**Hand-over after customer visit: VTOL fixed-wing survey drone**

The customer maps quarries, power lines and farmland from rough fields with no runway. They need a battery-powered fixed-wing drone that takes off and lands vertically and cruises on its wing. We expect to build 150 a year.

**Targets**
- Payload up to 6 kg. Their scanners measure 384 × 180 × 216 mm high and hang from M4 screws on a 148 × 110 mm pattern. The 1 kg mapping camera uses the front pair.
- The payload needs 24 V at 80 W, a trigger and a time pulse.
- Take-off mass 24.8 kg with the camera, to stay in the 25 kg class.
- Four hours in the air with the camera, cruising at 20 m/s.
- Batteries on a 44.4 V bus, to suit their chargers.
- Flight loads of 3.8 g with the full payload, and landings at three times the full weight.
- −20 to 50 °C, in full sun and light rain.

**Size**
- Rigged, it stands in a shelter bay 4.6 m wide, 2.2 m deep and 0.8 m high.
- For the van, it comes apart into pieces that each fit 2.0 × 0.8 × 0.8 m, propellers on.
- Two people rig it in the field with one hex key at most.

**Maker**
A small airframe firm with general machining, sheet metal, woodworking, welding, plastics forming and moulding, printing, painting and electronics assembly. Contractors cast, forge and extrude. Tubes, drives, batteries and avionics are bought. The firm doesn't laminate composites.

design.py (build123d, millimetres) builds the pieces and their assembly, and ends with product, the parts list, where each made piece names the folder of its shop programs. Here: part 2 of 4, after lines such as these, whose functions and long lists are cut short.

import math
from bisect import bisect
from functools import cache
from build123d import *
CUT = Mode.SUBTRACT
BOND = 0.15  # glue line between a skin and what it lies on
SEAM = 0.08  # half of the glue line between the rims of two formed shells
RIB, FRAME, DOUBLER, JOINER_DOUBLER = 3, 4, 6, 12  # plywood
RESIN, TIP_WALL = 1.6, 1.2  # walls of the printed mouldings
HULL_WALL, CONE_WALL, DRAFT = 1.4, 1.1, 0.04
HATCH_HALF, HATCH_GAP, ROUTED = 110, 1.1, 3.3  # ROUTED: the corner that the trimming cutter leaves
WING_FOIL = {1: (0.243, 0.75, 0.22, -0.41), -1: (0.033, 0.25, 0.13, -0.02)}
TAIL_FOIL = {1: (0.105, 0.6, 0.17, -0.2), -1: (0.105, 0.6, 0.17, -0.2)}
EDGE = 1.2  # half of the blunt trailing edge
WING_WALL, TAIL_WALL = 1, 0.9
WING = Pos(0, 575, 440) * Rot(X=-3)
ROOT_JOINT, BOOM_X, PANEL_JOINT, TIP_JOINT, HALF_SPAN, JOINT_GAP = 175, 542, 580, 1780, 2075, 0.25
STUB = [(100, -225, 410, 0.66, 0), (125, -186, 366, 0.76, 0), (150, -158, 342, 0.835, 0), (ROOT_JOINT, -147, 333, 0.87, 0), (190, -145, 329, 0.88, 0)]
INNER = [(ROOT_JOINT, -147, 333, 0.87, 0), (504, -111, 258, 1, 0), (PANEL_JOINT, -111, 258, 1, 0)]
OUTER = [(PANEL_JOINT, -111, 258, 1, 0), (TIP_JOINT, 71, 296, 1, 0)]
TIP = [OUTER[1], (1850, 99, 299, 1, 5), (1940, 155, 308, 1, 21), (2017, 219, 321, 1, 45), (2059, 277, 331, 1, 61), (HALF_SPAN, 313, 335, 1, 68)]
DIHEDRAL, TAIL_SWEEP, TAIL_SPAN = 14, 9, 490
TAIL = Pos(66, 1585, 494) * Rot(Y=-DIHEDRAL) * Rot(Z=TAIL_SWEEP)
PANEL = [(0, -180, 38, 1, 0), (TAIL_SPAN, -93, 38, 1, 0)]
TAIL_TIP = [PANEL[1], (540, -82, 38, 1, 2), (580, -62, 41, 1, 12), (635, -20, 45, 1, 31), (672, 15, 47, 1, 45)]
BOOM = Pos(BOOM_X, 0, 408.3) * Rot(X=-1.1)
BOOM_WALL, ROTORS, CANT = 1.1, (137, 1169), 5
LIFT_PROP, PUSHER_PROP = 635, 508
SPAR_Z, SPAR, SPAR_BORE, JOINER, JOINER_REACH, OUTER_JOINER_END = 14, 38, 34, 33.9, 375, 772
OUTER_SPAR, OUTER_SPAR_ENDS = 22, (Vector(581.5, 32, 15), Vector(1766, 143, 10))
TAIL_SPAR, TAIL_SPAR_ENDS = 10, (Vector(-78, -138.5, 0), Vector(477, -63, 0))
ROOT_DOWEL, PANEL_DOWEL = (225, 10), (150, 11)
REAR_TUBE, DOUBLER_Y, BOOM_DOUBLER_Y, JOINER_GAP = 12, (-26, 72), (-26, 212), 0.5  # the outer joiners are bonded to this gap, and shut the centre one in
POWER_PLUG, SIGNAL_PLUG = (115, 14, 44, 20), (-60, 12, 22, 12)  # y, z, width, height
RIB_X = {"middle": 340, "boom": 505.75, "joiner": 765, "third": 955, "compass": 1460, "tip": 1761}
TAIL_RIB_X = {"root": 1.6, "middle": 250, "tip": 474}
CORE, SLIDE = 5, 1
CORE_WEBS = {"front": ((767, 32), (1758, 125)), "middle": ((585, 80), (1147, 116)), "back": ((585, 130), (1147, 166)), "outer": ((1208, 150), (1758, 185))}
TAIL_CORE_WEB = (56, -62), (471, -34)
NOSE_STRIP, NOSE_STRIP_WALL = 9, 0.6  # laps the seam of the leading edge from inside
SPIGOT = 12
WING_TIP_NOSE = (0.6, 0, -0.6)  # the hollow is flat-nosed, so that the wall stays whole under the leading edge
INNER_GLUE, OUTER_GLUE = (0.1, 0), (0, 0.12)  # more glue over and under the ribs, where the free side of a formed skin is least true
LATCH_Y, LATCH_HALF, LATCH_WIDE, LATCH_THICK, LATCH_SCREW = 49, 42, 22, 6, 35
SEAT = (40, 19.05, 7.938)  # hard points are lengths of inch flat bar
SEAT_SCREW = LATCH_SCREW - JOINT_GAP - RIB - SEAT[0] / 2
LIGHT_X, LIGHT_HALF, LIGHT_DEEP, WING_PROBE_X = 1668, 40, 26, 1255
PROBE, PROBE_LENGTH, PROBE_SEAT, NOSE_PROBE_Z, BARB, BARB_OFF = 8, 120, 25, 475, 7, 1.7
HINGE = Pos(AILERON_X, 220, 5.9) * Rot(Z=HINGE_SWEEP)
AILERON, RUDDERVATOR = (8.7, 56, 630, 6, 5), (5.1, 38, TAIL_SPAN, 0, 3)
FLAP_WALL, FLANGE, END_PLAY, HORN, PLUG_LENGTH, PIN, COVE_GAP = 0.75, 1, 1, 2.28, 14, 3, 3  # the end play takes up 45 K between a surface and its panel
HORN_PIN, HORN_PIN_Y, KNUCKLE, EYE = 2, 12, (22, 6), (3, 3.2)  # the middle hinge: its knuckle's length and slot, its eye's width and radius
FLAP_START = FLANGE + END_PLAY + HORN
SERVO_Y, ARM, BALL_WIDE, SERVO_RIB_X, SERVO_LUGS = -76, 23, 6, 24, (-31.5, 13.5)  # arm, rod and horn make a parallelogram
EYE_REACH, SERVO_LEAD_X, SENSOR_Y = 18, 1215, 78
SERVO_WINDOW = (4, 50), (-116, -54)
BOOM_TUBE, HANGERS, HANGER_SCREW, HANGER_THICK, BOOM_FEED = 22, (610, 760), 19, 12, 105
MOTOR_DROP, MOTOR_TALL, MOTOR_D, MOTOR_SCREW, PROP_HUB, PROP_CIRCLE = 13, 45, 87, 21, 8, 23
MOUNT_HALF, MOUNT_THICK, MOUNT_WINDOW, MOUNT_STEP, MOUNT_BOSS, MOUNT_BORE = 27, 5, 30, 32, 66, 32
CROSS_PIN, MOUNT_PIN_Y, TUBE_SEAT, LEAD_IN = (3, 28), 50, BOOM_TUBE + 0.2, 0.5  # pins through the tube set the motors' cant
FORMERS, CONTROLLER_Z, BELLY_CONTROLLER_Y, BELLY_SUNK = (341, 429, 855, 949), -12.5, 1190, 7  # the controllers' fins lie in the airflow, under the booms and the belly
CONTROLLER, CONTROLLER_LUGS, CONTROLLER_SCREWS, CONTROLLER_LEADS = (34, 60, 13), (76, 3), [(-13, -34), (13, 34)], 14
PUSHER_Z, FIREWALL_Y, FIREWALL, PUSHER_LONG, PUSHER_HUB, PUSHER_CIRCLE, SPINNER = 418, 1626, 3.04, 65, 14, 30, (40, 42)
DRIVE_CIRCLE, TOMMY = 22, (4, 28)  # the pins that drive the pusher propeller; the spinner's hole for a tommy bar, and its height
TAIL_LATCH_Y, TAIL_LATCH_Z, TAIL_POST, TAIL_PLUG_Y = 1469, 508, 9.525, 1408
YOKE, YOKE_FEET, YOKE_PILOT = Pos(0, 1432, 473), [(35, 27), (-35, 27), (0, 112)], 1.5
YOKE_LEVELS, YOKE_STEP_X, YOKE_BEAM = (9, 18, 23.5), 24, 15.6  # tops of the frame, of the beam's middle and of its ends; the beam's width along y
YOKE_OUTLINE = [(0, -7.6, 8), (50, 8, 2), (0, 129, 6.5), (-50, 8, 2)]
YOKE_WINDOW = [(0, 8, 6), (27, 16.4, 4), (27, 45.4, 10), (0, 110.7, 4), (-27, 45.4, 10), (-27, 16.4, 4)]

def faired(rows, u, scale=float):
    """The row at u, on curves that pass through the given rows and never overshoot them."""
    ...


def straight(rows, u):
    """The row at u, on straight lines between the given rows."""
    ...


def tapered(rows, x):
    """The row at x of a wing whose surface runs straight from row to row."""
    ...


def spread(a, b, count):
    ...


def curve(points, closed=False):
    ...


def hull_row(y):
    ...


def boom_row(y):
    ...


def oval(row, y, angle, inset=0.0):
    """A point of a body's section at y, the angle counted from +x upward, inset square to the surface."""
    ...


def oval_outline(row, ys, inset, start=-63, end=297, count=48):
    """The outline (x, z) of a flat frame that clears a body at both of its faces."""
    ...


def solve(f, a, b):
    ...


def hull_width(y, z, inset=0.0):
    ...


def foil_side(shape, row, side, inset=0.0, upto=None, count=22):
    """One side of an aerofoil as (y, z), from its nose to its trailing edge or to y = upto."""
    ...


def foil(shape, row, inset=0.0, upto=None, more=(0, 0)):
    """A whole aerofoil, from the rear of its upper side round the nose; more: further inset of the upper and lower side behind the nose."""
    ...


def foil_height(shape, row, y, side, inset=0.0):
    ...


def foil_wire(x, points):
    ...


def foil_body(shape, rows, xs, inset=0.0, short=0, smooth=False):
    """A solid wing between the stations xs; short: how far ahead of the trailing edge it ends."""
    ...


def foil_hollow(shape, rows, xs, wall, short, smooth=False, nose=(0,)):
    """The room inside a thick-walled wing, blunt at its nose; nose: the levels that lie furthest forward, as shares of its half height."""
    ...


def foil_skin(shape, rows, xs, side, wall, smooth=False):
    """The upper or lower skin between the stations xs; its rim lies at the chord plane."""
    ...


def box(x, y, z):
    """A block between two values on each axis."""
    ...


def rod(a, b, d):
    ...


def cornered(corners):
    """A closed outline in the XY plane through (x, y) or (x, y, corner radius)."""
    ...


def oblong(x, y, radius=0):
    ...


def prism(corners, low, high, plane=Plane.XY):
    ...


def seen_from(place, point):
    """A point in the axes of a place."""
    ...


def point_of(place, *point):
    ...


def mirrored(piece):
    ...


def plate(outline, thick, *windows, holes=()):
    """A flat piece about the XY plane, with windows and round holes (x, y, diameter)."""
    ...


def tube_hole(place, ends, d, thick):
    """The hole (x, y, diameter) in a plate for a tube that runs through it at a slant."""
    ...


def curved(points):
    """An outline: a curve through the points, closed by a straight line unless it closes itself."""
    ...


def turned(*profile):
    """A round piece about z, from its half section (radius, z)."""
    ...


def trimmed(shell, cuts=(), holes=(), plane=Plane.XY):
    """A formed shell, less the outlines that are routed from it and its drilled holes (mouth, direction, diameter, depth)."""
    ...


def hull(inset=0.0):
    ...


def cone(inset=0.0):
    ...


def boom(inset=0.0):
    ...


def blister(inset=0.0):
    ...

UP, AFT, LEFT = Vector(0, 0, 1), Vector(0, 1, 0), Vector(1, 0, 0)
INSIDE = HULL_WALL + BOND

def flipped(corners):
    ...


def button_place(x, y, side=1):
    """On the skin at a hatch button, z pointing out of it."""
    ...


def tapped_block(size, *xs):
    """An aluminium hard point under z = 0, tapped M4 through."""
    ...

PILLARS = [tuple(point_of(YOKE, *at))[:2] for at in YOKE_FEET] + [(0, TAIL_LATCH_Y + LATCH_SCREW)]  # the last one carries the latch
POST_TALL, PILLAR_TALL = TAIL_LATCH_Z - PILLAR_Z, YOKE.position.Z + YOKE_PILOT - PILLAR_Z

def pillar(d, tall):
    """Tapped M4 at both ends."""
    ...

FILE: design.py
def make_tail_pillar():
    return pillar(TAIL_POST, PILLAR_TALL)


BELLY_CONTROLLER = button_place(0, BELLY_CONTROLLER_Y, -1) * Rot(Z=90) * Pos(Z=-BELLY_SUNK)


def make_belly_seat():
    """A frame inside the belly that the pusher's controller is screwed to from outside."""
    with BuildPart() as part:
        add(hull(INSIDE) & BELLY_CONTROLLER * prism(oblong((-24, 24), (-46, 46), 6), -5.5, 20))
        add(BELLY_CONTROLLER * prism(oblong((-19, 19), (-41, 41), 4), 0, 21), mode=CUT)
        add(BELLY_CONTROLLER * prism(oblong((-17.5, 17.5), (-28, 28), 4), -6, 1), mode=CUT)
        for x, y in CONTROLLER_SCREWS:
            add(BELLY_CONTROLLER * rod((x, y, -6), (x, y, 1), 4), mode=CUT)
    return part.part


def on_circle(d, count=4, start=45):
    return [(d / 2 * math.cos(math.radians(start + 360 * k / count)), d / 2 * math.sin(math.radians(start + 360 * k / count))) for k in range(count)]


def make_firewall():
    outline = [(x, z - PUSHER_Z) for x, z in oval_outline(hull_row, (FIREWALL_Y, FIREWALL_Y + FIREWALL), CONE_WALL + BOND, count=32)]
    holes = [(0, 0, 12), *((x, z, 4.5) for x, z in on_circle(PUSHER_CIRCLE)), (29, -3, 13), (-29, -3, 13), (0, -33, 12), (20, -25, 11), (-20, -25, 11)]
    return plate(curved(outline), FIREWALL, holes=holes)


SPINNER_TIP = 1.5
SPINNER_ARC = (SPINNER[1] ** 2 + (SPINNER[0] / 2 - SPINNER_TIP) ** 2) / (SPINNER[0] - 2 * SPINNER_TIP)  # an ogive, square to its base


def make_spinner():
    d, long = SPINNER
    with BuildPart() as part:
        with BuildSketch(Plane.XZ):
            with BuildLine():
                TangentArc((d / 2, 0), (SPINNER_TIP, long), tangent=(0, 1))
                Polyline((SPINNER_TIP, long), (0, long), (0, 23), (3.4, 21), (3.4, 16), (4, 16), (4, 0), (d / 2, 0))
            make_face()
        revolve(axis=Axis.Z)
        add(rod((-d, 0, TOMMY[1]), (d, 0, TOMMY[1]), TOMMY[0]), mode=CUT)
    return part.part


# ---------------------------------------------------------------- wing

def latch_notch(joint):
    return oblong((joint - LATCH_HALF - 0.4, joint + LATCH_HALF + 0.4), (LATCH_Y - LATCH_WIDE / 2 - 0.4, LATCH_Y + LATCH_WIDE / 2 + 0.4), LATCH_WIDE / 2)


def latch_level(joint):
    return foil_height(WING_FOIL, straight(INNER, joint), LATCH_Y, 1) + 0.6 - LATCH_THICK


def through(*outlines):
    return [(corners, -80, 80) for corners in outlines]


@cache
def stub_edge(side):
    """Where the root fairing's skin meets the fuselage, seen from above, as an outline round what is trimmed off."""
    def edge(k):
        def on(x, inset):
            return Vector(x, *foil_side(WING_FOIL, faired(STUB, x), side, inset)[k])

        def clear(x):
            points = [point_of(WING, *on(x, inset)) for inset in (0, WING_WALL)]
            return min(p.X - hull_width(p.Y, min(p.Z, hull_row(p.Y)[2] - 0.1)) for p in points) - 0.7
        return on(solve(clear, STUB[0][0], ROOT_JOINT), 0)
    points = [(round(p.X, 1), round(p.Y, 1)) for p in map(edge, (0, 3, 5, 7, 8, 9, 10, 11, 12, 13, 14, 15, 16, 17, 18, 19, 20, 21))]
    (x0, y0), (x1, y1) = points[0], points[-1]
    return [(x0, y0 - 70), (x0, y0 + 1), *points[1:-1], (x1, y1 - 1), (x1, y1 + 70), (80, y1 + 70), (80, y0 - 70)]


def stub_cuts(side):
    return through(stub_edge(side), *([latch_notch(ROOT_JOINT)] if side > 0 else []))


STUB_STATIONS = spread(STUB[0][0] + 5, STUB[-1][0] - 5, 9)


@cache
def stub_skin(side):
    shell = foil_skin(WING_FOIL, STUB, STUB_STATIONS, side, WING_WALL, True) & box((0, ROOT_JOINT - JOINT_GAP), (-400, 600), (-80, 80))
    return trimmed(shell, stub_cuts(side))


def make_left_upper_root_skin():
    return stub_skin(1)


def make_left_lower_root_skin():
    return stub_skin(-1)


def make_right_upper_root_skin():
    return mirrored(stub_skin(1))


def make_right_lower_root_skin():
    return mirrored(stub_skin(-1))


def under_wing(y):
    """Height of the wing's flat underside above the boom's tube."""
    local = seen_from(WING, point_of(BOOM, 0, y, 34)).Y
    return seen_from(BOOM, point_of(WING, BOOM_X, local, foil_height(WING_FOIL, INNER[1][1:], local, -1))).Z


def inner_cuts(side):
    return through(latch_notch(ROOT_JOINT), latch_notch(PANEL_JOINT)) if side > 0 else []


def inner_holes(side):
    """For the boom's screws and leads"""
    screws = [(seen_from(WING, point_of(BOOM, s * HANGER_SCREW, y, under_wing(y))), UP, 4.8, 4) for y in HANGERS for s in (-1, 1)]
    return [*screws, (Vector(BOOM_X, BOOM_FEED, foil_height(WING_FOIL, INNER[1][1:], BOOM_FEED, -1)), UP, 25, 11)] if side < 0 else []


@cache
def inner_skin(side):
    return trimmed(foil_skin(WING_FOIL, INNER, (ROOT_JOINT + JOINT_GAP, INNER[1][0], PANEL_JOINT - JOINT_GAP), side, WING_WALL), inner_cuts(side), inner_holes(side))


def make_left_upper_inner_skin():
    return inner_skin(1)


def make_left_lower_inner_skin():
    return inner_skin(-1)


def make_right_upper_inner_skin():
    return mirrored(inner_skin(1))


def make_right_lower_inner_skin():
    return mirrored(inner_skin(-1))


def nose_notch(x, half, deep, grown=0.0, flare=0):
    """An outline round a piece of the outer wing's leading edge."""
    at = lambda dx, dy, *radius: (x + dx, straight(OUTER, x + dx)[0] + dy, *radius)
    half, deep = half + grown, deep + grown
    return [at(-half - flare, -9), at(half + flare, -9), at(half - flare, deep, 4 + grown), at(flare - half, deep, 4 + grown)]


def hinge_outline(corners):
    return [(*tuple(point_of(HINGE, *c[:2]))[:2], *c[2:]) for c in corners]


def outer_cuts(side, probe):
    cove = hinge_outline([(0, -AILERON[4], ROUTED), (AILERON[2] + 12, -AILERON[4]), (AILERON[2] + 12, 70), (0, 70)])
    cuts = [cove, nose_notch(LIGHT_X, LIGHT_HALF - 4, LIGHT_DEEP, flare=7), latch_notch(PANEL_JOINT) if side > 0 else hinge_outline(oblong(*SERVO_WINDOW, 6))]
    return through(*cuts, *([nose_notch(WING_PROBE_X, 9, 12)] if probe else []))


def outer_skin(side, probe):
    return trimmed(foil_skin(WING_FOIL, OUTER, (PANEL_JOINT + JOINT_GAP, TIP_JOINT), side, WING_WALL), outer_cuts(side, probe))


def make_left_upper_outer_skin():
    return outer_skin(1, False)


def make_left_lower_outer_skin():
    return outer_skin(-1, False)


def make_right_upper_outer_skin():
    return mirrored(outer_skin(1, True))


def make_right_lower_outer_skin():
    return mirrored(outer_skin(-1, True))


def rib_place(x):
    return Plane.YZ.offset(x).location


def rib(shape, rows, wall, place, short, bays=(), windows=(), holes=(), tube=None, more=(0, 0)):
    """A rib at its place in a panel, ending `short` ahead of the trailing edge; bays are lightened."""
    face = place * Pos(Z=RIB / 2)
    x = face.position.X
    near, far = ([seen_from(face, (at, *p)) for p in foil(shape, tapered(rows, at), wall + BOND, straight(rows, at)[1] - short, more)] for at in (x, x + 1))
    outline = [tuple(a + (b - a) * (a.Z / (a.Z - b.Z)))[:2] for a, b in zip(near, far)]
    y0, z0 = place.position.Y, place.position.Z
    level = lambda y, side: foil_height(shape, straight(rows, x + 4), y + y0, side, wall + 5) - z0
    light = [[(a, level(a, -1), 2), (b, level(b, -1), 2), (b, level(b, 1), 2), (a, level(a, 1), 2)] for a, b in bays]
    return plate(curved(outline), RIB, *light, *windows, holes=[*holes, *([tube_hole(place, *tube, RIB)] if tube else [])])


def plug_window(plug):
    y, z, wide, high = plug
    return oblong((y - wide / 2 - 0.1, y + wide / 2 + 0.1), (z - high / 2 - 0.1, z + high / 2 + 0.1))


def latch_window(joint):
    return oblong((LATCH_Y - LATCH_WIDE / 2 - 0.2, LATCH_Y + LATCH_WIDE / 2 + 0.2), (latch_level(joint) - 0.1, 80))


def inner_rib(x, bays, *windows, holes=(), rows=INNER):
    return rib(WING_FOIL, rows, WING_WALL, rib_place(x), 16, bays, windows, [(0, SPAR_Z, SPAR + 0.2), *holes], more=INNER_GLUE if rows is INNER else (0, 0))


def crossing(place, ends):
    """Where a core web's middle line crosses a rib, or None."""
    a, b = (seen_from(place, (*end, 0)) for end in ends)
    return Vector(*ends[0]) + (Vector(*ends[1]) - Vector(*ends[0])) * (a.Z / (a.Z - b.Z)) if a.Z * b.Z < 0 else None


def inner_height(shape, rows, wall, at, side):
    return foil_height(shape, tapered(rows, at.X), at.Y, side, wall + BOND)


def half_lap(shape, rows, wall, at):
    return sum(inner_height(shape, rows, wall, at, side) for side in (1, -1)) / 2


def core_slots(shape, rows, wall, place, webs):
    """The slots from above, in a rib, for the core webs that cross it."""
    spots = [seen_from(place, at + UP * half_lap(shape, rows, wall, at)) for at in (crossing(place, ends) for ends in webs) if at]
    return [oblong((at.X - CORE / 2 - 0.3, at.X + CORE / 2 + 0.3), (at.Y - 0.1, 80)) for at in spots]


def core_place(ends):
    return Plane(Vector(*ends[0]), Vector(*ends[1]) - Vector(*ends[0]), (Vector(*ends[1]) - Vector(*ends[0])).cross(UP)).location


def core_web(shape, rows, wall, ends, ribs, *windows):
    """Stands between the two skins, slotted from below for the ribs that it crosses."""
    place, long = core_place(ends), math.dist(*ends)
    top, foot = ([(s, inner_height(shape, rows, wall, point_of(place, s, 0, 0), side)) for s in spread(0, long, 6)] for side in (1, -1))
    spots = [(seen_from(place, at).X, half_lap(shape, rows, wall, at)) for at in (crossing(rib_at, ends) for rib_at in ribs) if at]
    slots = [oblong((s - RIB / 2 - 0.4, s + RIB / 2 + 0.4), (-40, z)) for s, z in spots]
    return plate(Wire([curve(top), curve(foot), *(Edge.make_line(top[k], foot[k]) for k in (0, -1))]), CORE, *slots, *windows)


def outer_rib(place, bays, *windows, holes=(), short=16, tube=(OUTER_SPAR_ENDS, OUTER_SPAR)):
    slots = core_slots(WING_FOIL, OUTER, WING_WALL, place, CORE_WEBS.values())
    nose = crossing(place, [(x, straight(OUTER, x)[0] + NOSE_STRIP + 1) for x in NOSE_STRIPS["left"]])
    blunt = [oblong((seen_from(place, nose).X - 30, seen_from(place, nose).X), (-40, 40))] if nose else []
    return rib(WING_FOIL, OUTER, WING_WALL, place, short, bays, (*windows, *slots, *blunt), holes, tube, OUTER_GLUE)


NOSE_STRIPS = {"left": (586, 1616), "right inner": (586, WING_PROBE_X - 18), "right outer": (WING_PROBE_X + 18, 1616)}
NOSE_LINE = Pos(*OUTER[0][:2]) * Rot(Z=math.degrees(math.atan2(OUTER[1][1] - OUTER[0][1], TIP_JOINT - PANEL_JOINT)))


def nose_body(name, inset=0.0, over=0):
    """The room behind the outer wing's leading edge, in axes along that edge."""
    x0, x1 = (seen_from(NOSE_LINE, (x, straight(OUTER, x)[0], 0)).X for x in NOSE_STRIPS[name])
    whole = NOSE_LINE.inverse() * foil_body(WING_FOIL, OUTER, (PANEL_JOINT - 30, TIP_JOINT), WING_WALL + BOND + inset, 150)
    return whole & box((x0 - over, x1 + over), (-5, NOSE_STRIP + over / 2), (-40, 40))


def nose_strip(name):
    return trimmed(nose_body(name) - nose_body(name, NOSE_STRIP_WALL, 2))


def make_left_nose_strip():
    return nose_strip("left")


def make_right_inner_nose_strip():
    return mirrored(nose_strip("right inner"))


def make_right_outer_nose_strip():
    return mirrored(nose_strip("right outer"))


RIB_OFF, BUSH_HOLE = JOINT_GAP + RIB / 2, 9.1
COVE = AILERON[1] + AILERON[0] + COVE_GAP + RIB + 0.1  # from the trailing edge to the front of the rear web
TAIL_COVE = RUDDERVATOR[1] + RUDDERVATOR[0] + COVE_GAP + RIB
HINGE_RIB, SERVO_RIB = HINGE * rib_place(-RIB / 2), HINGE * rib_place(SERVO_RIB_X)
SERVO_SEAT = oblong((SERVO_Y - 27.2, SERVO_Y + 9.2), (-40, 7.7))  # open below, so that the servo drops out through its window
SERVO_HOLES = [(SERVO_Y + y, 0, 2.4) for y in SERVO_LUGS]
FEED_WINDOW = oblong((BOOM_FEED - 13, BOOM_FEED + 13), (12, 26), 6)


def root_joint_rib(way, rows):
    return inner_rib(ROOT_JOINT + way * RIB_OFF, [(-115, -32)], plug_window(POWER_PLUG), latch_window(ROOT_JOINT), holes=[(*ROOT_DOWEL, BUSH_HOLE)], rows=rows)


def make_stub_rib():
    return root_joint_rib(-1, STUB)


def make_root_rib():
    return root_joint_rib(1, INNER)


def make_middle_rib():
    return inner_rib(RIB_X["middle"], [(-100, -30), (32, 82), (92, 160), (170, 225)])


def make_boom_rib():
    return inner_rib(RIB_X["boom"], [(-85, -30)], FEED_WINDOW)


def make_end_rib():
    return inner_rib(PANEL_JOINT - RIB_OFF, [], plug_window(SIGNAL_PLUG), latch_window(PANEL_JOINT), holes=[(*PANEL_DOWEL, BUSH_HOLE)])


def make_panel_rib():
    return outer_rib(rib_place(PANEL_JOINT + RIB_OFF), [], plug_window(SIGNAL_PLUG), latch_window(PANEL_JOINT), holes=[(0, SPAR_Z, JOINER + 0.2), (*PANEL_DOWEL, BUSH_HOLE)])


def make_joiner_rib():
    return outer_rib(rib_place(RIB_X["joiner"]), [(-62, -28), (100, 133), (150, 200)], holes=[(0, SPAR_Z, JOINER + 0.2)])


BESIDE = (RIB + DOUBLER) / 2
DOUBLER_X = {"stub": ROOT_JOINT - RIB_OFF - BESIDE, "root": ROOT_JOINT + RIB_OFF + BESIDE, "boom": RIB_X["boom"] + BESIDE,
             "end": PANEL_JOINT - RIB_OFF - BESIDE, "panel": PANEL_JOINT + RIB_OFF + BESIDE, "joiner": RIB_X["joiner"] - (RIB + JOINER_DOUBLER) / 2 - SLIDE}


def doubler(name, *windows, ends=DOUBLER_Y, holes=(), thick=DOUBLER):
    """Trebles a loaded rib's glued length on the spar, and beds the hard points beside it."""
    x = DOUBLER_X[name]
    outer = x > PANEL_JOINT
    height = lambda y, side: side * min(side * foil_height(WING_FOIL, tapered(OUTER if outer else INNER, x + dx), y, side, WING_WALL + 0.5) for dx in (-thick / 2, thick / 2))
    top = [(y, height(y, 1)) for y in spread(*ends, 10)]
    foot = [top[0], *((y, height(y, -1)) for y in ends), top[-1]]
    seat = 0, SPAR_Z, (JOINER if outer else SPAR) + 0.2
    return plate(Wire([curve(top), *(Edge.make_line(a, b) for a, b in zip(foot, foot[1:]))]), thick, *windows, holes=[seat, *holes])


def latch_bed(joint):
    return latch_window(joint), oblong((LATCH_Y - SEAT[1] / 2 - 0.1, LATCH_Y + SEAT[1] / 2 + 0.1), (latch_level(joint) - SEAT[2] - 0.1, 70))


def boom_seat_place(y):
    return BOOM * Pos(0, y, under_wing(y) + WING_WALL + 0.18 + BOOM_SEAT[2])


def make_root_doubler():
    return doubler("root", *latch_bed(ROOT_JOINT))


def make_boom_doubler():
    """Beds both seats of the boom."""
    half = BOOM_SEAT[1] / 2 + 0.1
    beds = [[tuple(seen_from(WING, point_of(boom_seat_place(y), 0, *corner[:2])))[1:] for corner in oblong((-half, half), (-20, 0.1))] for y in HANGERS]
    return doubler("end", *latch_bed(PANEL_JOINT), *beds, FEED_WINDOW, ends=BOOM_DOUBLER_Y, holes=[(*PANEL_DOWEL, DOWEL_BUSH[2] + 0.6)])


def make_panel_doubler():
    return doubler("panel", *latch_bed(PANEL_JOINT), holes=[tube_hole(rib_place(DOUBLER_X["panel"]), OUTER_SPAR_ENDS, OUTER_SPAR, DOUBLER)])


def make_joiner_doubler():
    """Hands the outer spar's bending over to the joiner."""
    y, z, long = tube_hole(rib_place(DOUBLER_X["joiner"]), OUTER_SPAR_ENDS, OUTER_SPAR, JOINER_DOUBLER)
    half = OUTER_SPAR / 2 + 0.1
    return doubler("joiner", oblong((y - long / 2, y + long / 2), (z - half, z + half), half), thick=JOINER_DOUBLER)


def make_third_rib():
    return outer_rib(rib_place(RIB_X["third"]), [(-32, 41), (112, 145), (162, 208)])


def make_hinge_rib():
    return outer_rib(HINGE_RIB, [(-222, -160), (-112, -30)], holes=[(0, 0, 5.1)])


def make_servo_rib():
    return outer_rib(SERVO_RIB, [(-220, -158)], SERVO_SEAT, holes=SERVO_HOLES, short=COVE)


def make_compass_rib():
    return outer_rib(rib_place(RIB_X["compass"]), [(42, 62), (133, 157), (175, 203)], short=COVE)


def make_tip_rib():
    return outer_rib(rib_place(RIB_X["tip"]), [(88, 122), (164, 208)], short=COVE)


def wing_core_web(name, *windows):
    ribs = [HINGE_RIB, SERVO_RIB, *(rib_place(RIB_X[rib_name]) for rib_name in ("joiner", "third", "compass"))]
    return core_web(WING_FOIL, OUTER, WING_WALL, CORE_WEBS[name], ribs, *windows)


def make_front_core_web():
    """The servo's lead crosses it in a notch."""
    s = (SERVO_LEAD_X - CORE_WEBS["front"][0][0]) / Plane(core_place(CORE_WEBS["front"])).x_dir.X
    return wing_core_web("front", oblong((s - 7, s + 7), (21, 60), 3))


def make_middle_core_web():
    return wing_core_web("middle")


def make_back_core_web():
    return wing_core_web("back")


def make_outer_core_web():
    return wing_core_web("outer")


def rear_web(shape, rows, wall, hinge, flap, long, glue=BOND):
    """Closes the cove ahead of a control surface."""
    def corner(x, side):
        at = point_of(hinge, x, -flap[0] - COVE_GAP, 0)
        return x, foil_height(shape, tapered(rows, at.X), at.Y, side, wall + glue) - at.Z
    return plate([corner(0.1, -1), corner(long, -1), corner(long, 1), corner(0.1, 1)], RIB)


def web_place(flap):
    return Plane.XZ.offset(flap[0] + COVE_GAP + RIB / 2).location


def make_rear_web():
    return rear_web(WING_FOIL, OUTER, WING_WALL, HINGE, AILERON, AILERON[2] - 1)


def tip(shape, rows, panel, wall, hinge, flap, cove, more=(0, 0), nose=(0,)):
    """A hollow tip, with a spigot into its panel and the outer bearing of the control surface."""
    joint, end = rows[0][0], rows[-1][0] - 50

    def spigot(inset, *xs):
        cuts = [(x, straight(panel, min(x, joint))) for x in xs]
        return Solid.make_loft([foil_wire(x, foil(shape, row, inset, row[1] - cove - inset, more)) for x, row in cuts], ruled=True)
    lead, trail, _, rise = faired(rows, end - 8)
    drain = Vector(end - 8, lead + 0.35 * (trail - lead), rise)
    with BuildPart() as part:
        add(foil_body(shape, rows, spread(joint + 0.1, rows[-1][0], 16), smooth=True))
        add(spigot(wall + BOND + 0.05, joint - SPIGOT, joint, joint + 1))
        add(foil_hollow(shape, rows, spread(joint + 7, end, 12), TIP_WALL, 20, True, nose), mode=CUT)
        add(foil_hollow(shape, panel, (joint - SPIGOT - 1, joint + 8), wall + BOND + RESIN, cove + 6), mode=CUT)
        add(hinge * rod((flap[2] - FLANGE - 1, 0, 0), (flap[2], 0, 0), 8.4), mode=CUT)
        add(hinge * rod((flap[2] - 1, 0, 0), (flap[2] + 5, 0, 0), 5.1), mode=CUT)
        add(rod(drain, drain - UP * 20, 3), mode=CUT)
    return part.part


@cache
def make_left_wing_tip():
    return tip(WING_FOIL, TIP, OUTER, WING_WALL, HINGE, AILERON, COVE, OUTER_GLUE, WING_TIP_NOSE)


def make_right_wing_tip():
    return mirrored(make_left_wing_tip())


def nose_insert(x, half, deep, flare=0):
    """Fills a notch in the leading edge, and laps under the skins round it."""
    span = (x - half - 30, x + half + 30)
    return ((foil_body(WING_FOIL, OUTER, span) & prism(nose_notch(x, half, deep, -BOND, flare), -40, 40))
            + (foil_body(WING_FOIL, OUTER, span, WING_WALL + BOND + OUTER_GLUE[1], 30) & prism(nose_notch(x, half, deep, 5, flare), -40, 40)))


LIGHT = Pos(LIGHT_X, straight(OUTER, LIGHT_X)[0] + LIGHT_DEEP - 4, 5)
WING_PROBE = Pos(WING_PROBE_X, straight(OUTER, WING_PROBE_X)[0] + 10 - PROBE_LENGTH, 1.5) * Rot(X=-90)


@cache
def make_red_lens():
    with BuildPart() as part:
        add(nose_insert(LIGHT_X, LIGHT_HALF - 4, LIGHT_DEEP, 7))
        add(LIGHT * box((-13.1, 13.1), (-8.1, 30), (-4.1, 4.1)), mode=CUT)
    return part.part


def make_green_lens():
    return mirrored(make_red_lens())


def make_probe_socket():
    start = PROBE_LENGTH - PROBE_SEAT
    with BuildPart() as part:
        add(nose_insert(WING_PROBE_X, 9, 12))
        add(WING_PROBE * turned((0, start), (5.2, start), (6.2, start + 12), (6.2, start + 24), (0, start + 24)))
        add(WING_PROBE * rod((0, 0, 0), (0, 0, PROBE_LENGTH), PROBE + 0.2), mode=CUT)
        add(WING_PROBE * rod((0, 0, 0), (0, 0, PROBE_LENGTH + 30), 7), mode=CUT)
    return mirrored(part.part)


def servo_cover(shape, rows, hinge, start):
    """Lies on the underside over the servo's window, with a slot for the arm."""
    (x0, x1), (y0, y1) = SERVO_WINDOW
    span = (hinge.position.X - 20, hinge.position.X + 80)
    with BuildPart() as part:
        add(foil_body(shape, rows, span, -BOND - 1.8) & hinge * prism(oblong((start, x1 + 5), (y0 - 5, y1 + 5), 5), -30, -3))
        add(foil_body(shape, rows, span, -BOND), mode=CUT)
        add(hinge * prism(oblong((FLAP_START + BALL_WIDE - 1.5, FLAP_START + BALL_WIDE + 4), (SERVO_Y - 13, SERVO_Y + 13), 2), -30, 0), mode=CUT)
    return part.part


@cache
def make_left_wing_servo_cover():
    return servo_cover(WING_FOIL, OUTER, HINGE, -1)


def make_right_wing_servo_cover():
    return mirrored(make_left_wing_servo_cover())


def make_latch_seat():
    return tapped_block(SEAT, SEAT_SCREW)


DOWEL_BUSH = (8.9, 11, 15, 1.5, 6.03)  # across, long, its flange across and thick, bore


def make_dowel_bush():
    d, long, flange, thick, bore = DOWEL_BUSH
    return turned((bore / 2 + 0.3, 0), (d / 2, 0), (d / 2, RIB), (flange / 2, RIB), (flange / 2, RIB + thick), (d / 2, RIB + thick), (d / 2, long), (bore / 2, long), (bore / 2, 0.3))


# ---------------------------------------------------------------- control surfaces

def flap_side(flap, inset=0.0, upto=None):
    """Half of a control surface's section (y, z): nose, a point on its round, the end of the round, trailing edge."""
    r, chord = flap[:2]
    lean = solve(lambda a: chord * math.sin(a) + EDGE * math.cos(a) - r, 0, 0.5)
    r, end = r - inset, upto or chord - inset
    return [(-r, 0), (-r * math.sqrt(0.5), r * math.sqrt(0.5)), (r * math.sin(lean), r * math.cos(lean)), (end, (r - end * math.sin(lean)) / math.cos(lean))]


def flap_section(flap, inset=0.0, upto=None):
    nose, _, (y0, z0), (y1, z1) = flap_side(flap, inset, upto)
    corners = [(y0, z0), (y1, z1), (y1, -z1), (y0, -z0)]
    return Wire([Edge.make_three_point_arc(corners[0], nose, corners[3]), *(Edge.make_line(a, b) for a, b in zip(corners, corners[1:]))])


def flap_length(flap):
    return flap[2] - FLAP_START - FLANGE - END_PLAY


def flap_skin(flap):
    """Upper and lower skins are the same piece."""
    with BuildPart() as part:
        with BuildSketch(Plane.YZ):
            add(Face(flap_section(flap)))
            add(Face(flap_section(flap, FLAP_WALL)), mode=CUT)
            with Locations((0, SEAM)):
                Rectangle(200, 40, align=(Align.CENTER, Align.MIN), mode=Mode.INTERSECT)
        extrude(amount=flap_length(flap) / 2 - SEAM, both=True)
        add(prism(flap_notch(flap), -20, 20), mode=CUT)
    return part.part


def flap_notch(flap):
    """In the nose, for the middle hinge"""
    return oblong((-KNUCKLE[1] / 2 - 0.5, KNUCKLE[1] / 2 + 0.5), (-flap[0] - 6, -0.3 * flap[0]), 1.7)


def flap_plug(flap):
    return plate(flap_section(flap, FLAP_WALL + 0.15, flap[1] * 0.7), PLUG_LENGTH, holes=[(0, 0, PIN + 0.1), (HORN_PIN_Y, 0, HORN_PIN + 0.1)])


def flap_knuckle(flap):
    """A plug at mid-span, slotted for the eye of the middle hinge."""
    long, slot = KNUCKLE
    with BuildPart() as part:
        add(plate(flap_section(flap, FLAP_WALL + 0.15, flap[1] * 0.45), long, holes=[(0, 0, PIN + 0.1)]))
        add(box((-20, EYE[1] + 1), (-20, 20), (-slot / 2, slot / 2)), mode=CUT)
    return part.part


def flap_eye(flap):
    """The fixed half of the middle hinge."""
    (wide, r), foot, high = EYE, 0.1 - flap[0] - COVE_GAP, flap[0] - 1.5
    with BuildPart() as part:
        with BuildSketch(Plane.YZ):
            Circle(r)
            add(Face(cornered(oblong((foot, 0), (-2, 2)))))
            Circle(PIN / 2 + 0.1, mode=CUT)
        extrude(amount=wide / 2, both=True)
        add(box((-10, 10), (foot, foot + 1.6), (-high, high)))
    return part.part


def horn_pin(flap):
    """Where a second pin keys the horn to its plug."""
    return tuple(Vector(HORN_PIN_Y, 0).rotate(Axis.Z, -flap[3]))[:2]


def flap_horn(flap):
    r, chord, _, droop, _ = flap
    with BuildPart() as part:
        with BuildSketch():
            add(Face(flap_section(flap, 0, chord * 0.6)).rotate(Axis.Z, -droop))
            add(Face(cornered([(5, -2), (-6.5, -ARM - 4, 3.5), (3.5, -ARM - 4, 3), (19, -2)])))
            Circle(PIN / 2 + 0.05, mode=CUT)
            with Locations((0, -ARM)):
                Circle(1, mode=CUT)
            with Locations(horn_pin(flap)):
                Circle(HORN_PIN / 2 + 0.025, mode=CUT)
        extrude(amount=HORN / 2, both=True)
    return part.part


def make_aileron_skin():
    return flap_skin(AILERON)


def make_aileron_plug():
    return flap_plug(AILERON)


def make_aileron_horn():
    return flap_horn(AILERON)


def make_aileron_knuckle():
    return flap_knuckle(AILERON)


def make_aileron_eye():
    return flap_eye(AILERON)


def make_ruddervator_knuckle():
    return flap_knuckle(RUDDERVATOR)


def make_ruddervator_eye():
    return flap_eye(RUDDERVATOR)


def make_ruddervator_skin():
    return flap_skin(RUDDERVATOR)


def make_ruddervator_plug():
    return flap_plug(RUDDERVATOR)


def make_ruddervator_horn():
    return flap_horn(RUDDERVATOR)


HINGE_BUSH = (5, 4, 7.5, PIN + 0.03)  # across, long, flange, bore


def make_hinge_bush():
    d, long, flange, bore = HINGE_BUSH
    return turned((bore / 2, -long), (d / 2 - 0.3, -long), (d / 2, 0.3 - long), (d / 2, 0), (flange / 2, 0), (flange / 2, FLANGE), (bore / 2, FLANGE))


# ---------------------------------------------------------------- V-tail

def tail_cuts(side):
    return through([(-10, SERVO_WINDOW[1][0]), *oblong(*SERVO_WINDOW, 6)[1:3], (-10, SERVO_WINDOW[1][1])]) if side < 0 else []


@cache
def tail_skin(side):
    shell = foil_skin(TAIL_FOIL, PANEL, (JOINT_GAP, TAIL_SPAN), side, TAIL_WALL) & box((-10, 600), (-300, -RUDDERVATOR[4]), (-40, 40))
    return trimmed(shell, tail_cuts(side))


def make_left_upper_tail_skin():
    return tail_skin(1)


def make_left_lower_tail_skin():
    return tail_skin(-1)


def make_right_upper_tail_skin():
    return mirrored(tail_skin(1))


def make_right_lower_tail_skin():
    return mirrored(tail_skin(-1))


TAIL_LEAD = -146  # the servo lead's way through the ribs


def tail_rib(x, bays, *windows, holes=()):
    return rib(TAIL_FOIL, PANEL, TAIL_WALL, rib_place(x), TAIL_COVE, bays, windows, holes, (TAIL_SPAR_ENDS, TAIL_SPAR))


def make_tail_root_rib():
    return tail_rib(TAIL_RIB_X["root"], [(-108, -40)], holes=[(TAIL_LEAD, 0, 8)])


def make_tail_servo_rib():
    return tail_rib(SERVO_RIB_X, [], SERVO_SEAT, holes=[*SERVO_HOLES, (TAIL_LEAD, 0, 8)])


def make_tail_middle_rib():
    return tail_rib(TAIL_RIB_X["middle"], [(-82, -58)], *core_slots(TAIL_FOIL, PANEL, TAIL_WALL, rib_place(TAIL_RIB_X["middle"]), [TAIL_CORE_WEB]))


def make_tail_core_web():
    return core_web(TAIL_FOIL, PANEL, TAIL_WALL, TAIL_CORE_WEB, [rib_place(TAIL_RIB_X["middle"])])


def make_tail_tip_rib():
    return tail_rib(TAIL_RIB_X["tip"], [])


def make_tail_web():
    return rear_web(TAIL_FOIL, PANEL, TAIL_WALL, Location(), RUDDERVATOR, TAIL_SPAN - 0.1, 0.1)


@cache
def make_left_tail_tip():
    return tip(TAIL_FOIL, TAIL_TIP, PANEL, TAIL_WALL, Location(), RUDDERVATOR, TAIL_COVE)


def make_right_tail_tip():
    return mirrored(make_left_tail_tip())


@cache
def make_left_tail_servo_cover():
    return servo_cover(TAIL_FOIL, PANEL, Location(), 0.5)


def make_right_tail_servo_cover():
    return mirrored(make_left_tail_servo_cover())


TAIL_LATCH = Pos(0, TAIL_LATCH_Y, TAIL_LATCH_Z) * Rot(Z=-90)
SEAT_PLACE = Pos(X=JOINT_GAP + RIB + SEAT[0] / 2)

def yoke_socket(side):
    """The floor of a tail spar's socket in the yoke, and the way out of it."""
    a, b = (seen_from(YOKE, point_of(TAIL, *end)) for end in TAIL_SPAR_ENDS)
    a, run = Vector(a.X * side, a.Y, a.Z), Vector((b - a).X * side, (b - a).Y, (b - a).Z).normalized()
    return a - run * 0.3, run


def behind_beam():
    """An outline round all of the yoke that lies behind its beam."""
    (_, nose, _), (x, y, _), (_, tail, _) = YOKE_OUTLINE[:3]
    half = [(1.4 * x, nose + YOKE_BEAM + 1.4 * (y - nose)), (1.4 * x, tail + 20)]
    return [(0, nose + YOKE_BEAM, 6), *half, *flipped(half)[::-1]]


def make_tail_yoke():
    frame, middle, tall = YOKE_LEVELS
    with BuildPart() as part:
        with BuildSketch():
            add(Face(cornered(YOKE_OUTLINE)))
            add(Face(cornered(YOKE_WINDOW)), mode=CUT)
            with Locations(*YOKE_FEET):
                Circle(2.25, mode=CUT)
        extrude(amount=tall)
        add(prism(behind_beam(), frame, tall), mode=CUT)
        add(box((-YOKE_STEP_X, YOKE_STEP_X), (-20, 40), (middle, tall)), mode=CUT)
        for x, y in YOKE_FEET:
            add(rod((x, y, 0), (x, y, YOKE_PILOT), TAIL_POST + 0.2), mode=CUT)
        for floor, run in map(yoke_socket, (1, -1)):
            add(rod(floor, floor + run * 60, TAIL_SPAR + 0.2), mode=CUT)
    return part.part


def make_tail_saddle():
    """A fairing that rides on the spars and the yoke."""
    two = lambda shape: [TAIL * shape, (TAIL * shape).mirror(Plane.YZ)]
    a, b = TAIL_SPAR_ENDS
    along = lambda x: a + (b - a) * ((x - a.X) / (b.X - a.X))
    wells = [Vector(x, y, YOKE.position.Z + YOKE_LEVELS[0] + 0.1) for x, y in PILLARS[:3]]
    with BuildPart() as part:
        add(blister())
        add(two(foil_body(TAIL_FOIL, PANEL, (-52, 0))))
        add(blister(RESIN) - box((-15, 15), (TAIL_LATCH_Y - 48, TAIL_LATCH_Y + 46), (TAIL_LATCH_Z - 11, 600)), mode=CUT)
        add(two(foil_hollow(TAIL_FOIL, PANEL, (-54, -5), RESIN, 52)), mode=CUT)
        for at in wells:  # guides each of the yoke's screws and its key
            add(rod(at, at + UP * 50, 11) & blister(RESIN / 2))
            add(rod(at - UP, at + UP * 50, 8), mode=CUT)
        add(cone(-0.3), mode=CUT)
        add(two(rod(along(-54), along(3), TAIL_SPAR + 0.2)), mode=CUT)
        add(two(rod((-8, TAIL_LEAD, 0), (1, TAIL_LEAD, 0), 8)), mode=CUT)
        add(two(rod((-7, 0, 0), (1, 0, 0), 5.1)), mode=CUT)
        add(TAIL_LATCH * prism(oblong((-LATCH_HALF - 0.3, LATCH_HALF + 0.3), (-11.3, 11.3), 11), 0, 20), mode=CUT)
        add(TAIL_LATCH * prism([(0, -11.3), (-LATCH_HALF - 0.3, -11.3, 11), (-LATCH_HALF - 0.3, 11.3, 11), (0, 11.3)], -14, 1), mode=CUT)
        add(TAIL_LATCH * SEAT_PLACE * box((-SEAT[0] / 2 - 0.1, SEAT[0] / 2 + 0.1), (-SEAT[1] / 2 - 0.1, SEAT[1] / 2 + 0.1), (-SEAT[2] - 0.1, 20)), mode=CUT)
    return part.part


# ---------------------------------------------------------------- booms

CONTROLLER_YS = [sum(FORMERS[:2]) / 2, sum(FORMERS[2:]) / 2]


def boom_cuts():
    """In (y, z): the wing's section, a notch under each controller, and one under each motor."""
    row, gap = INNER[1][1:], 1.2  # room for the boom to bend in hover; at full thrust its rims bear lightly beside the ribs
    local = lambda y, z: tuple(seen_from(BOOM, point_of(WING, BOOM_X, y, z)))[1:]
    wing = [local(*p) for side in (1, -1) for p in foil_side(WING_FOIL, row, side, -gap, row[1] - 20, 30)[::-side][side < 0:]]
    end = [(*local(row[1] + 3, z), ROUTED) for z in (-3.5, 3.5)]  # the cutter's round at the trailing edge
    bells = [[(y - 47, -60), (y + 47, -60), (y + 47, -22, 6), (y - 47, -22, 6)] for y in ROTORS]
    controllers = [oblong((y - 41, y + 41), (-60, CONTROLLER_Z + 0.5), ROUTED) for y in CONTROLLER_YS]
    return through([*wing, *end], *controllers, *bells)


def boom_holes(side):
    """Over the motors' screws, and under the hangers' screws."""
    height = lambda x, y, up: oval(boom_row, y, solve(lambda a: oval(boom_row, y, a).X - x, 0, 90 * up)).Z
    spots = [(MOTOR_SCREW, y + s * MOTOR_SCREW, 1, 9) for y in ROTORS for s in (-1, 1)] + [(HANGER_SCREW, y, -1, 7) for y in HANGERS]
    return [(Vector(side * x, y, height(x, y, up)), -UP * up, d, 9) for x, y, up, d in spots]


@cache
def boom_walls():
    return boom() - boom(BOOM_WALL)


@cache
def make_right_boom_half():
    return trimmed(boom_walls() & box((-SEAM, -80), (0, 1400), (-100, 100)), boom_cuts(), boom_holes(-1), Plane.YZ)


def make_left_boom_half():
    return mirrored(make_right_boom_half())


LEAD_Z, FORMER_GLUE, FORMER_PAD = 26, 0.45, 8


def former(y):
    """A pad on each side centres the boom's halves and sets the glue line round it."""
    body, snug = (Face(curved(oval_outline(boom_row, (y - RIB / 2, y + RIB / 2), BOOM_WALL + gap, count=32))) for gap in (FORMER_GLUE, 0.17))
    with BuildSketch() as outline:
        with Locations((0, boom_row(y)[3])):
            Rectangle(100, FORMER_PAD)
        add(snug, mode=Mode.INTERSECT)
        add(body)
    return plate(outline.face().outer_wire(), RIB, oblong((-8, 8), (LEAD_Z - 5, LEAD_Z + 5), 4.9), holes=[(0, 0, BOOM_TUBE + 0.2)])


def make_first_former():
    return former(FORMERS[0])


def make_second_former():
    return former(FORMERS[1])


def make_third_former():
    return former(FORMERS[2])


def make_fourth_former():
    return former(FORMERS[3])


def make_controller_seat():
    """Bonded under the boom's tube."""
    wide, long, high = CONTROLLER[0] / 2, CONTROLLER_LUGS[0] / 2, 7.5
    with BuildPart() as part:
        with BuildSketch():
            RectangleRounded(2 * wide, 2 * long, 2)
            for s in (-1, 1):
                add(Face(cornered(oblong((s * 10, s * 25), (-26, 26), 3))), mode=CUT)
            with Locations(*CONTROLLER_SCREWS):
                Circle(2, mode=CUT)
        extrude(amount=-high)
        add(rod((0, -long, CONTROLLER_Z), (0, long, CONTROLLER_Z), TUBE_SEAT), mode=CUT)
    return part.part


HANGER_TOP, HANGER_FOOT, HANGER_LEAD, HANGER_WAY = round(min(under_wing(y) for y in HANGERS) - 0.04, 2), 4, 21, 10
HANGER_HALF = [(14.5, -14, 12), (13, HANGER_TOP - HANGER_FOOT, 2.2), (24, HANGER_TOP - HANGER_FOOT), (24, HANGER_TOP)]
HANGER_OUTLINE = HANGER_HALF + flipped(HANGER_HALF)[::-1]


def lead_in(mouth, inward):
    """The chamfer at the mouth of a seat for the boom's tube."""
    return Solid.make_cone(TUBE_SEAT / 2 + LEAD_IN, TUBE_SEAT / 2, LEAD_IN, Plane(mouth, z_dir=inward))


HANGER_PIN = Vector(1, 0, 0).rotate(Axis.Z, CANT)


def make_boom_hanger():
    with BuildPart() as part:
        add(plate(HANGER_OUTLINE, HANGER_THICK, holes=[(0, 0, TUBE_SEAT), (0, HANGER_LEAD, HANGER_WAY)]))
        for s in (-1, 1):
            add(rod((s * HANGER_SCREW, HANGER_TOP - HANGER_FOOT - 1, 0), (s * HANGER_SCREW, HANGER_TOP + 1, 0), 4.5), mode=CUT)
            add(lead_in((0, 0, s * HANGER_THICK / 2), (0, 0, -s)), mode=CUT)
        add(rod(HANGER_PIN * -20, HANGER_PIN * 20, CROSS_PIN[0] + 0.03), mode=CUT)
    return part.part


BOOM_SEAT = (69.3, 14.287, 9.525)


def make_boom_seat():
    return tapped_block(BOOM_SEAT, -HANGER_SCREW, HANGER_SCREW)


MOUNT_OUTLINE = [(-MOUNT_HALF, -MOUNT_HALF, 6), (MOUNT_HALF, -MOUNT_HALF, 6), (MOUNT_HALF, MOUNT_HALF, 6), (MOTOR_DROP, MOUNT_HALF, 5), (MOTOR_DROP, MOUNT_BOSS),
                 (-MOTOR_DROP, MOUNT_BOSS), (-MOTOR_DROP, MOUNT_HALF, 5), (-MOUNT_HALF, MOUNT_HALF, 6)]
MOTOR_SCREWS = [(x * MOTOR_SCREW, y * MOTOR_SCREW) for x in (-1, 1) for y in (-1, 1)]


def make_motor_mount():
    with BuildPart() as part:
        with BuildSketch():
            add(Face(cornered(MOUNT_OUTLINE)))
            Circle(MOUNT_WINDOW / 2, mode=CUT)
            with Locations(*MOTOR_SCREWS):
                Circle(2.25, mode=CUT)
        extrude(amount=2 * MOTOR_DROP)
        add(box((-40, 40), (-40, MOUNT_STEP), (MOUNT_THICK, 40)), mode=CUT)
        add(rod((0, MOUNT_BOSS - MOUNT_BORE, MOTOR_DROP), (0, MOUNT_BOSS, MOTOR_DROP), TUBE_SEAT), mode=CUT)
        add(lead_in((0, MOUNT_BOSS, MOTOR_DROP), (0, -1, 0)), mode=CUT)
        add(rod((-20, MOUNT_PIN_Y, MOTOR_DROP), (20, MOUNT_PIN_Y, MOTOR_DROP), CROSS_PIN[0] + 0.03), mode=CUT)
    return part.part


PROP_WASHER = 1.9


def make_prop_washer():
    return plate(Wire.make_circle(17), PROP_WASHER, holes=[(0, 0, 8), *((x, y, 3.4) for x, y in on_circle(PROP_CIRCLE))])


# ---------------------------------------------------------------- bought pieces

def cap_screw(d, long):
    head = {2: 3.8, 3: 5.5, 4: 7}[d] / 2
    with BuildPart() as part:
        add(turned((0, -long), (0.38 * d, -long), (d / 2, 0.12 * d - long), (d / 2, 0), (head, 0), (head, 0.9 * d), (head - 0.1 * d, d), (0, d)))
        with BuildSketch(Plane.XY.offset(d)):
            RegularPolygon({2: 1.5, 3: 2.5, 4: 3}[d] / 2, 6, major_radius=False)
        extrude(amount=-0.55 * d, mode=CUT)
    return part.part


def button_screw(d, long):
    with BuildPart() as part:
        add(turned((0, -long), (0.38 * d, -long), (d / 2, 0.12 * d - long), (d / 2, 0), (0.95 * d, 0), (0.95 * d, 0.08 * d), (0.8 * d, 0.3 * d), (0.45 * d, 0.55 * d), (0, 0.55 * d)))
        with BuildSketch(Plane.XY.offset(0.55 * d)):
            RegularPolygon({3: 2, 4: 2.5, 5: 3}[d] / 2, 6, major_radius=False)
        extrude(amount=-0.33 * d, mode=CUT)
    return part.part


def make_latch_screw():
    with BuildPart() as part:
        add(turned((0, -12), (1.6, -12), (2, -11.6), (2, -2.48), (4.48, 0), (0, 0)))
        with BuildSketch():
            RegularPolygon(1.25, 6, major_radius=False)
        extrude(amount=-1.8, mode=CUT)
    return part.part


def dowel(d, long):
    return turned((0, 0), (0.4 * d, 0), (d / 2, d / 10), (d / 2, long - d / 10), (0.4 * d, long), (0, long))


def hexagon(across, tall, bore):
    with BuildPart() as part:
        with BuildSketch():
            RegularPolygon(across / 2, 6, major_radius=False)
            Circle(bore / 2, mode=CUT)
        extrude(amount=tall)
    return part.part


def tube(d, bore, long):
    """Along z from 0."""
    return turned((bore / 2, 0), (d / 2, 0), (d / 2, long), (bore / 2, long))


BOOM_ENDS = ROTORS[0] + MOUNT_BOSS - MOUNT_BORE, ROTORS[1] - MOUNT_BOSS + MOUNT_BORE
BOOM_PINS = [*HANGERS, ROTORS[0] + MOUNT_PIN_Y, ROTORS[1] - MOUNT_PIN_Y]


def make_boom_tube():
    """Cut to length and cross-drilled in one jig by its maker."""
    with BuildPart() as part:
        add(tube(BOOM_TUBE, 19, BOOM_ENDS[1] - BOOM_ENDS[0]))
        for y in BOOM_PINS:
            add(rod((-20, 0, y - BOOM_ENDS[0]), (20, 0, y - BOOM_ENDS[0]), CROSS_PIN[0] + 0.05), mode=CUT)
    return part.part


def make_air_probe():
    """The mouth leads to one barb, and the four static holes to the other."""
    r, static = PROBE / 2, 45
    with BuildPart() as part:
        add(turned((0, 0), (2, 0), (r, 6), (r, PROBE_LENGTH), (0, PROBE_LENGTH)))
        for s in (-1, 1):
            add(Pos(0, s * BARB_OFF, PROBE_LENGTH) * turned((0, 0), (0.9, 0), (0.9, BARB - 3), (1.15, BARB - 3), (0.9, BARB), (0, BARB)))
        add(rod((0, 0, 0), (0, 0, 24), 2.5) + rod((0, BARB_OFF, 20), (0, BARB_OFF, PROBE_LENGTH + BARB), 1.2), mode=CUT)
        add(rod((0, -BARB_OFF, static - 2), (0, -BARB_OFF, PROBE_LENGTH + BARB), 1.2), mode=CUT)
        for z in (static, static + 4):
            add(rod((-r, -BARB_OFF, z), (r, -BARB_OFF, z), 0.8), mode=CUT)
    return part.part


def make_insert():
    return turned((1.5, -4), (2, -4), (2, 0), (1.5, 0))


def make_lift_stator():
    with BuildPart() as part:
        add(turned((7, 0), (36, 0), (36, -7), (13, -7), (13, -10), (40.5, -10), (40.5, -30), (13, -30), (13, -32), (5.03, -32), (5.03, -3), (7, -3)))
        for x, y in MOTOR_SCREWS:
            add(rod((x, y, 0), (x, y, -7), 4), mode=CUT)
    return part.part


def make_lift_rotor():
    r = MOTOR_D / 2
    with BuildPart() as part:
        add(turned((0, -1), (6.5, -1), (6.5, -2.9), (5, -2.9), (5, -32.1), (13, -32.1), (14, -33), (41, -33), (41, -8), (r, -8), (r, -34), (r - 2, -36), (19, -37), (17, -MOTOR_TALL), (0, -MOTOR_TALL)))
        for x, y in on_circle(60, 6, 0):
            add(rod((x, y, -32.5), (x, y, -40), 17), mode=CUT)
        for x, y in on_circle(PROP_CIRCLE):
            add(rod((x, y, -MOTOR_TALL), (x, y, 8 - MOTOR_TALL), 3), mode=CUT)
    return part.part


def propeller(across, pitch, widest, hub, tall, hand):
    """Two twisted blades along x that push toward +z when they turn left about it (hand 1) or right."""
    chords = [(0.03, 0.3), (0.12, 0.48), (0.25, 0.84), (0.38, 1), (0.52, 0.97), (0.7, 0.8), (0.88, 0.54), (0.97, 0.34), (1, 0.2)]
    wires = []
    for share in spread(0.025, 1, 22):
        r, chord = share * across / 2, widest * faired(chords, share)[0]
        twist = math.atan(pitch / (2 * math.pi * max(r, across / 7))) * min(share / 0.22, 1)
        thick = min(0.7 * tall, 0.07 * chord + 0.6 + 0.7 * tall * max(1 - share / 0.25, 0))
        ring = [(chord * (math.cos(a) / 2 - 0.08), thick / 2 * math.sin(a) * (1 + 0.4 * math.cos(a)) + 0.03 * chord * math.sin(a) ** 2 * min(share / 0.2, 1)) for a in spread(0, 2 * math.pi, 17)[:-1]]
        wires.append(Wire([curve([(r, hand * (y * math.cos(twist) - z * math.sin(twist)), y * math.sin(twist) + z * math.cos(twist)) for y, z in ring], True)]))
    blade = Solid.make_loft(wires)
    with BuildPart() as part:
        Cylinder(hub / 2, tall, rotation=(0, 0, 90))
        add(blade)
        add(blade.rotate(Axis.Z, 180))
    return part.part


def lift_propeller(hand):
    with BuildPart() as part:
        add(propeller(LIFT_PROP, 216, 63, 36, PROP_HUB, hand))
        for x, y in on_circle(PROP_CIRCLE):
            add(rod((x, y, -9), (x, y, 9), 3.2), mode=CUT)
    return part.part


def make_pusher_propeller():
    with BuildPart() as part:
        add(propeller(PUSHER_PROP, 330, 42, SPINNER[0], PUSHER_HUB, -1))
        Cylinder(4.01, 30, mode=CUT)
        for x, y in on_circle(DRIVE_CIRCLE, 2, 0):
            add(rod((x, y, -9), (x, y, 9), 3.05), mode=CUT)
    return part.part


def make_pusher_stator():
    with BuildPart() as part:
        add(turned((6, 0), (27, 0), (27, 8), (10, 8), (10, 12), (24.5, 12), (24.5, 50), (10, 50), (10, 54), (4.03, 54), (4.03, 3), (6, 3)))
        for x, y in on_circle(PUSHER_CIRCLE):
            add(rod((x, y, 0), (x, y, 8), 4), mode=CUT)
    return part.part


def make_pusher_rotor():
    end = PUSHER_LONG + PUSHER_HUB + 12
    with BuildPart() as part:
        add(turned((0, 1), (5.5, 1), (5.5, 2.9), (4, 2.9), (4, 54.1), (25, 54.1), (25, 9), (28, 9), (28, 57), (21, PUSHER_LONG), (4, PUSHER_LONG), (4, end - 0.6), (3.4, end), (0, end)))
        for x, y in on_circle(40, 6):
            add(rod((x, y, 53), (x, y, 70), 7), mode=CUT)
        for x, y in on_circle(DRIVE_CIRCLE, 2, PUSHER_ANGLE):
            add(Pos(x, y, PUSHER_LONG - 1) * dowel(3, 9))
    return part.part


def make_motor_controller():
    """Its back is z = 0, and its fins point along +z."""
    (wide, long, tall), (reach, lug) = CONTROLLER, CONTROLLER_LUGS
    with BuildPart() as part:
        add(prism([(-wide / 2, 0), (wide / 2, 0), (wide / 2, tall - 5), (wide / 4, tall, 12), (-wide / 4, tall, 12), (-wide / 2, tall - 5)], -long / 2, long / 2, Plane.XZ))
        add(prism(oblong((-wide / 2, wide / 2), (-reach / 2, reach / 2), 3), 0, lug))
        for x in spread(-12, 12, 7):
            add(box((x - 1.3, x + 1.3), (-long, long), (tall - 5.5, tall)), mode=CUT)
        for x, y in CONTROLLER_SCREWS:
            add(rod((x, y, 0), (x, y, lug), 3.4), mode=CUT)
    return part.part


def make_servo_case():
    """Along x from its top face; the output is on the x axis."""
    lug = SERVO_RIB_X - RIB / 2 - SERVO_TOP
    with BuildPart() as part:
        add(prism(oblong((-27, 9), (-7.5, 7.5), 1), 0, 30, Plane.YZ))
        add(prism(oblong((SERVO_LUGS[0] - 3, SERVO_LUGS[1] + 3), (-6, 6), 2), lug - 3, lug, Plane.YZ))
        add(rod((0, 0, 0), (6, 0, 0), 6.06), mode=CUT)
        for y in SERVO_LUGS:
            add(rod((lug - 3, y, 0), (lug, y, 0), 2), mode=CUT)
    return part.part


SERVO_TOP = FLAP_START + BALL_WIDE + 4


def make_servo_arm():
    with BuildPart() as part:
        add(prism([(-5.5, 5, 4.5), (-3.5, -ARM - 3.5, 3.2), (3.5, -ARM - 3.5, 3.2), (5.5, 5, 4.5)], -4, -1.5, Plane.YZ))
        add(rod((-1.5, 0, 0), (-0.1, 0, 0), 9))
        add(rod((-1.5, 0, 0), (5.9, 0, 0), 6))
        add(rod((-5, 0, -ARM), (0, 0, -ARM), 2), mode=CUT)
    return part.part


def make_link_ball():
    with BuildPart() as part:
        Sphere(2.5)
        Cylinder(1.6, BALL_WIDE)
        Cylinder(1.05, BALL_WIDE, mode=CUT)
    return part.part


def make_link_eye():
    with BuildPart() as part:
        Cylinder(4.2, 3)
        add(rod((3, 0, 0), (EYE_REACH, 0, 0), 5))
        Sphere(2.53, mode=CUT)
        add(rod((8, 0, 0), (EYE_REACH, 0, 0), 3), mode=CUT)
    return part.part


def latch_half(way):
    """The base (-1) or keeper (1) of a flush lever latch."""
    with BuildPart() as part:
        add(prism([(way * JOINT_GAP, -11), (way * LATCH_HALF, -11, 10.9), (way * LATCH_HALF, 11, 10.9), (way * JOINT_GAP, 11)], 0, LATCH_THICK))
        add(prism(oblong((-29, 28), (-7, 7), 3), 2, LATCH_THICK), mode=CUT)
        add(rod((way * 18, 0, 2), (way * 18, 0, LATCH_THICK), 6) if way > 0 else rod((-14, -8, 4), (-14, 8, 4), 2))
        add(Pos(way * LATCH_SCREW, 0, LATCH_THICK) * turned((0, -7), (2.2, -7), (2.2, -2.28), (4.48, 0), (0, 0)), mode=CUT)
    return part.part


def make_latch_lever():
    with BuildPart() as part:
        add(prism(oblong((-18, 27), (-6.8, 6.8), 3), 2, LATCH_THICK + 0.4))
        add(rod((18, 0, 0), (18, 0, 9), 6.05), mode=CUT)
        add(rod((-14, -8, 4), (-14, 8, 4), 2.05), mode=CUT)
    return part.part


def make_latch_button():
    return prism(oblong((-28.8, -18), (-6.8, 6.8), 3), 2, LATCH_THICK + 0.8)


def connector(plug, male):
    """Half of a keyed blind-mate connector: its face is z = 0, its flange lies behind the rib."""
    _, _, wide, high = plug
    key = lambda grown: [(3 - wide / 2 - grown, 3 - high / 2 - grown, 1), (wide / 2 - 3 + grown, 3 - high / 2 - grown, 1), (wide / 2 - 4.5 + grown, high / 2 - 3 + grown, 1), (4.5 - wide / 2 - grown, high / 2 - 3 + grown, 1)]
    with BuildPart() as part:
        add(box((-wide / 2, wide / 2), (-high / 2, high / 2), (0, 12)))
        add(box((-wide / 2 - 6, wide / 2 + 6), (-high / 2, high / 2), (RIB, RIB + 2)))
        add(prism(key(0), -7, 0) if male else prism(key(0.1), 0, 7), mode=Mode.ADD if male else CUT)
    return part.part
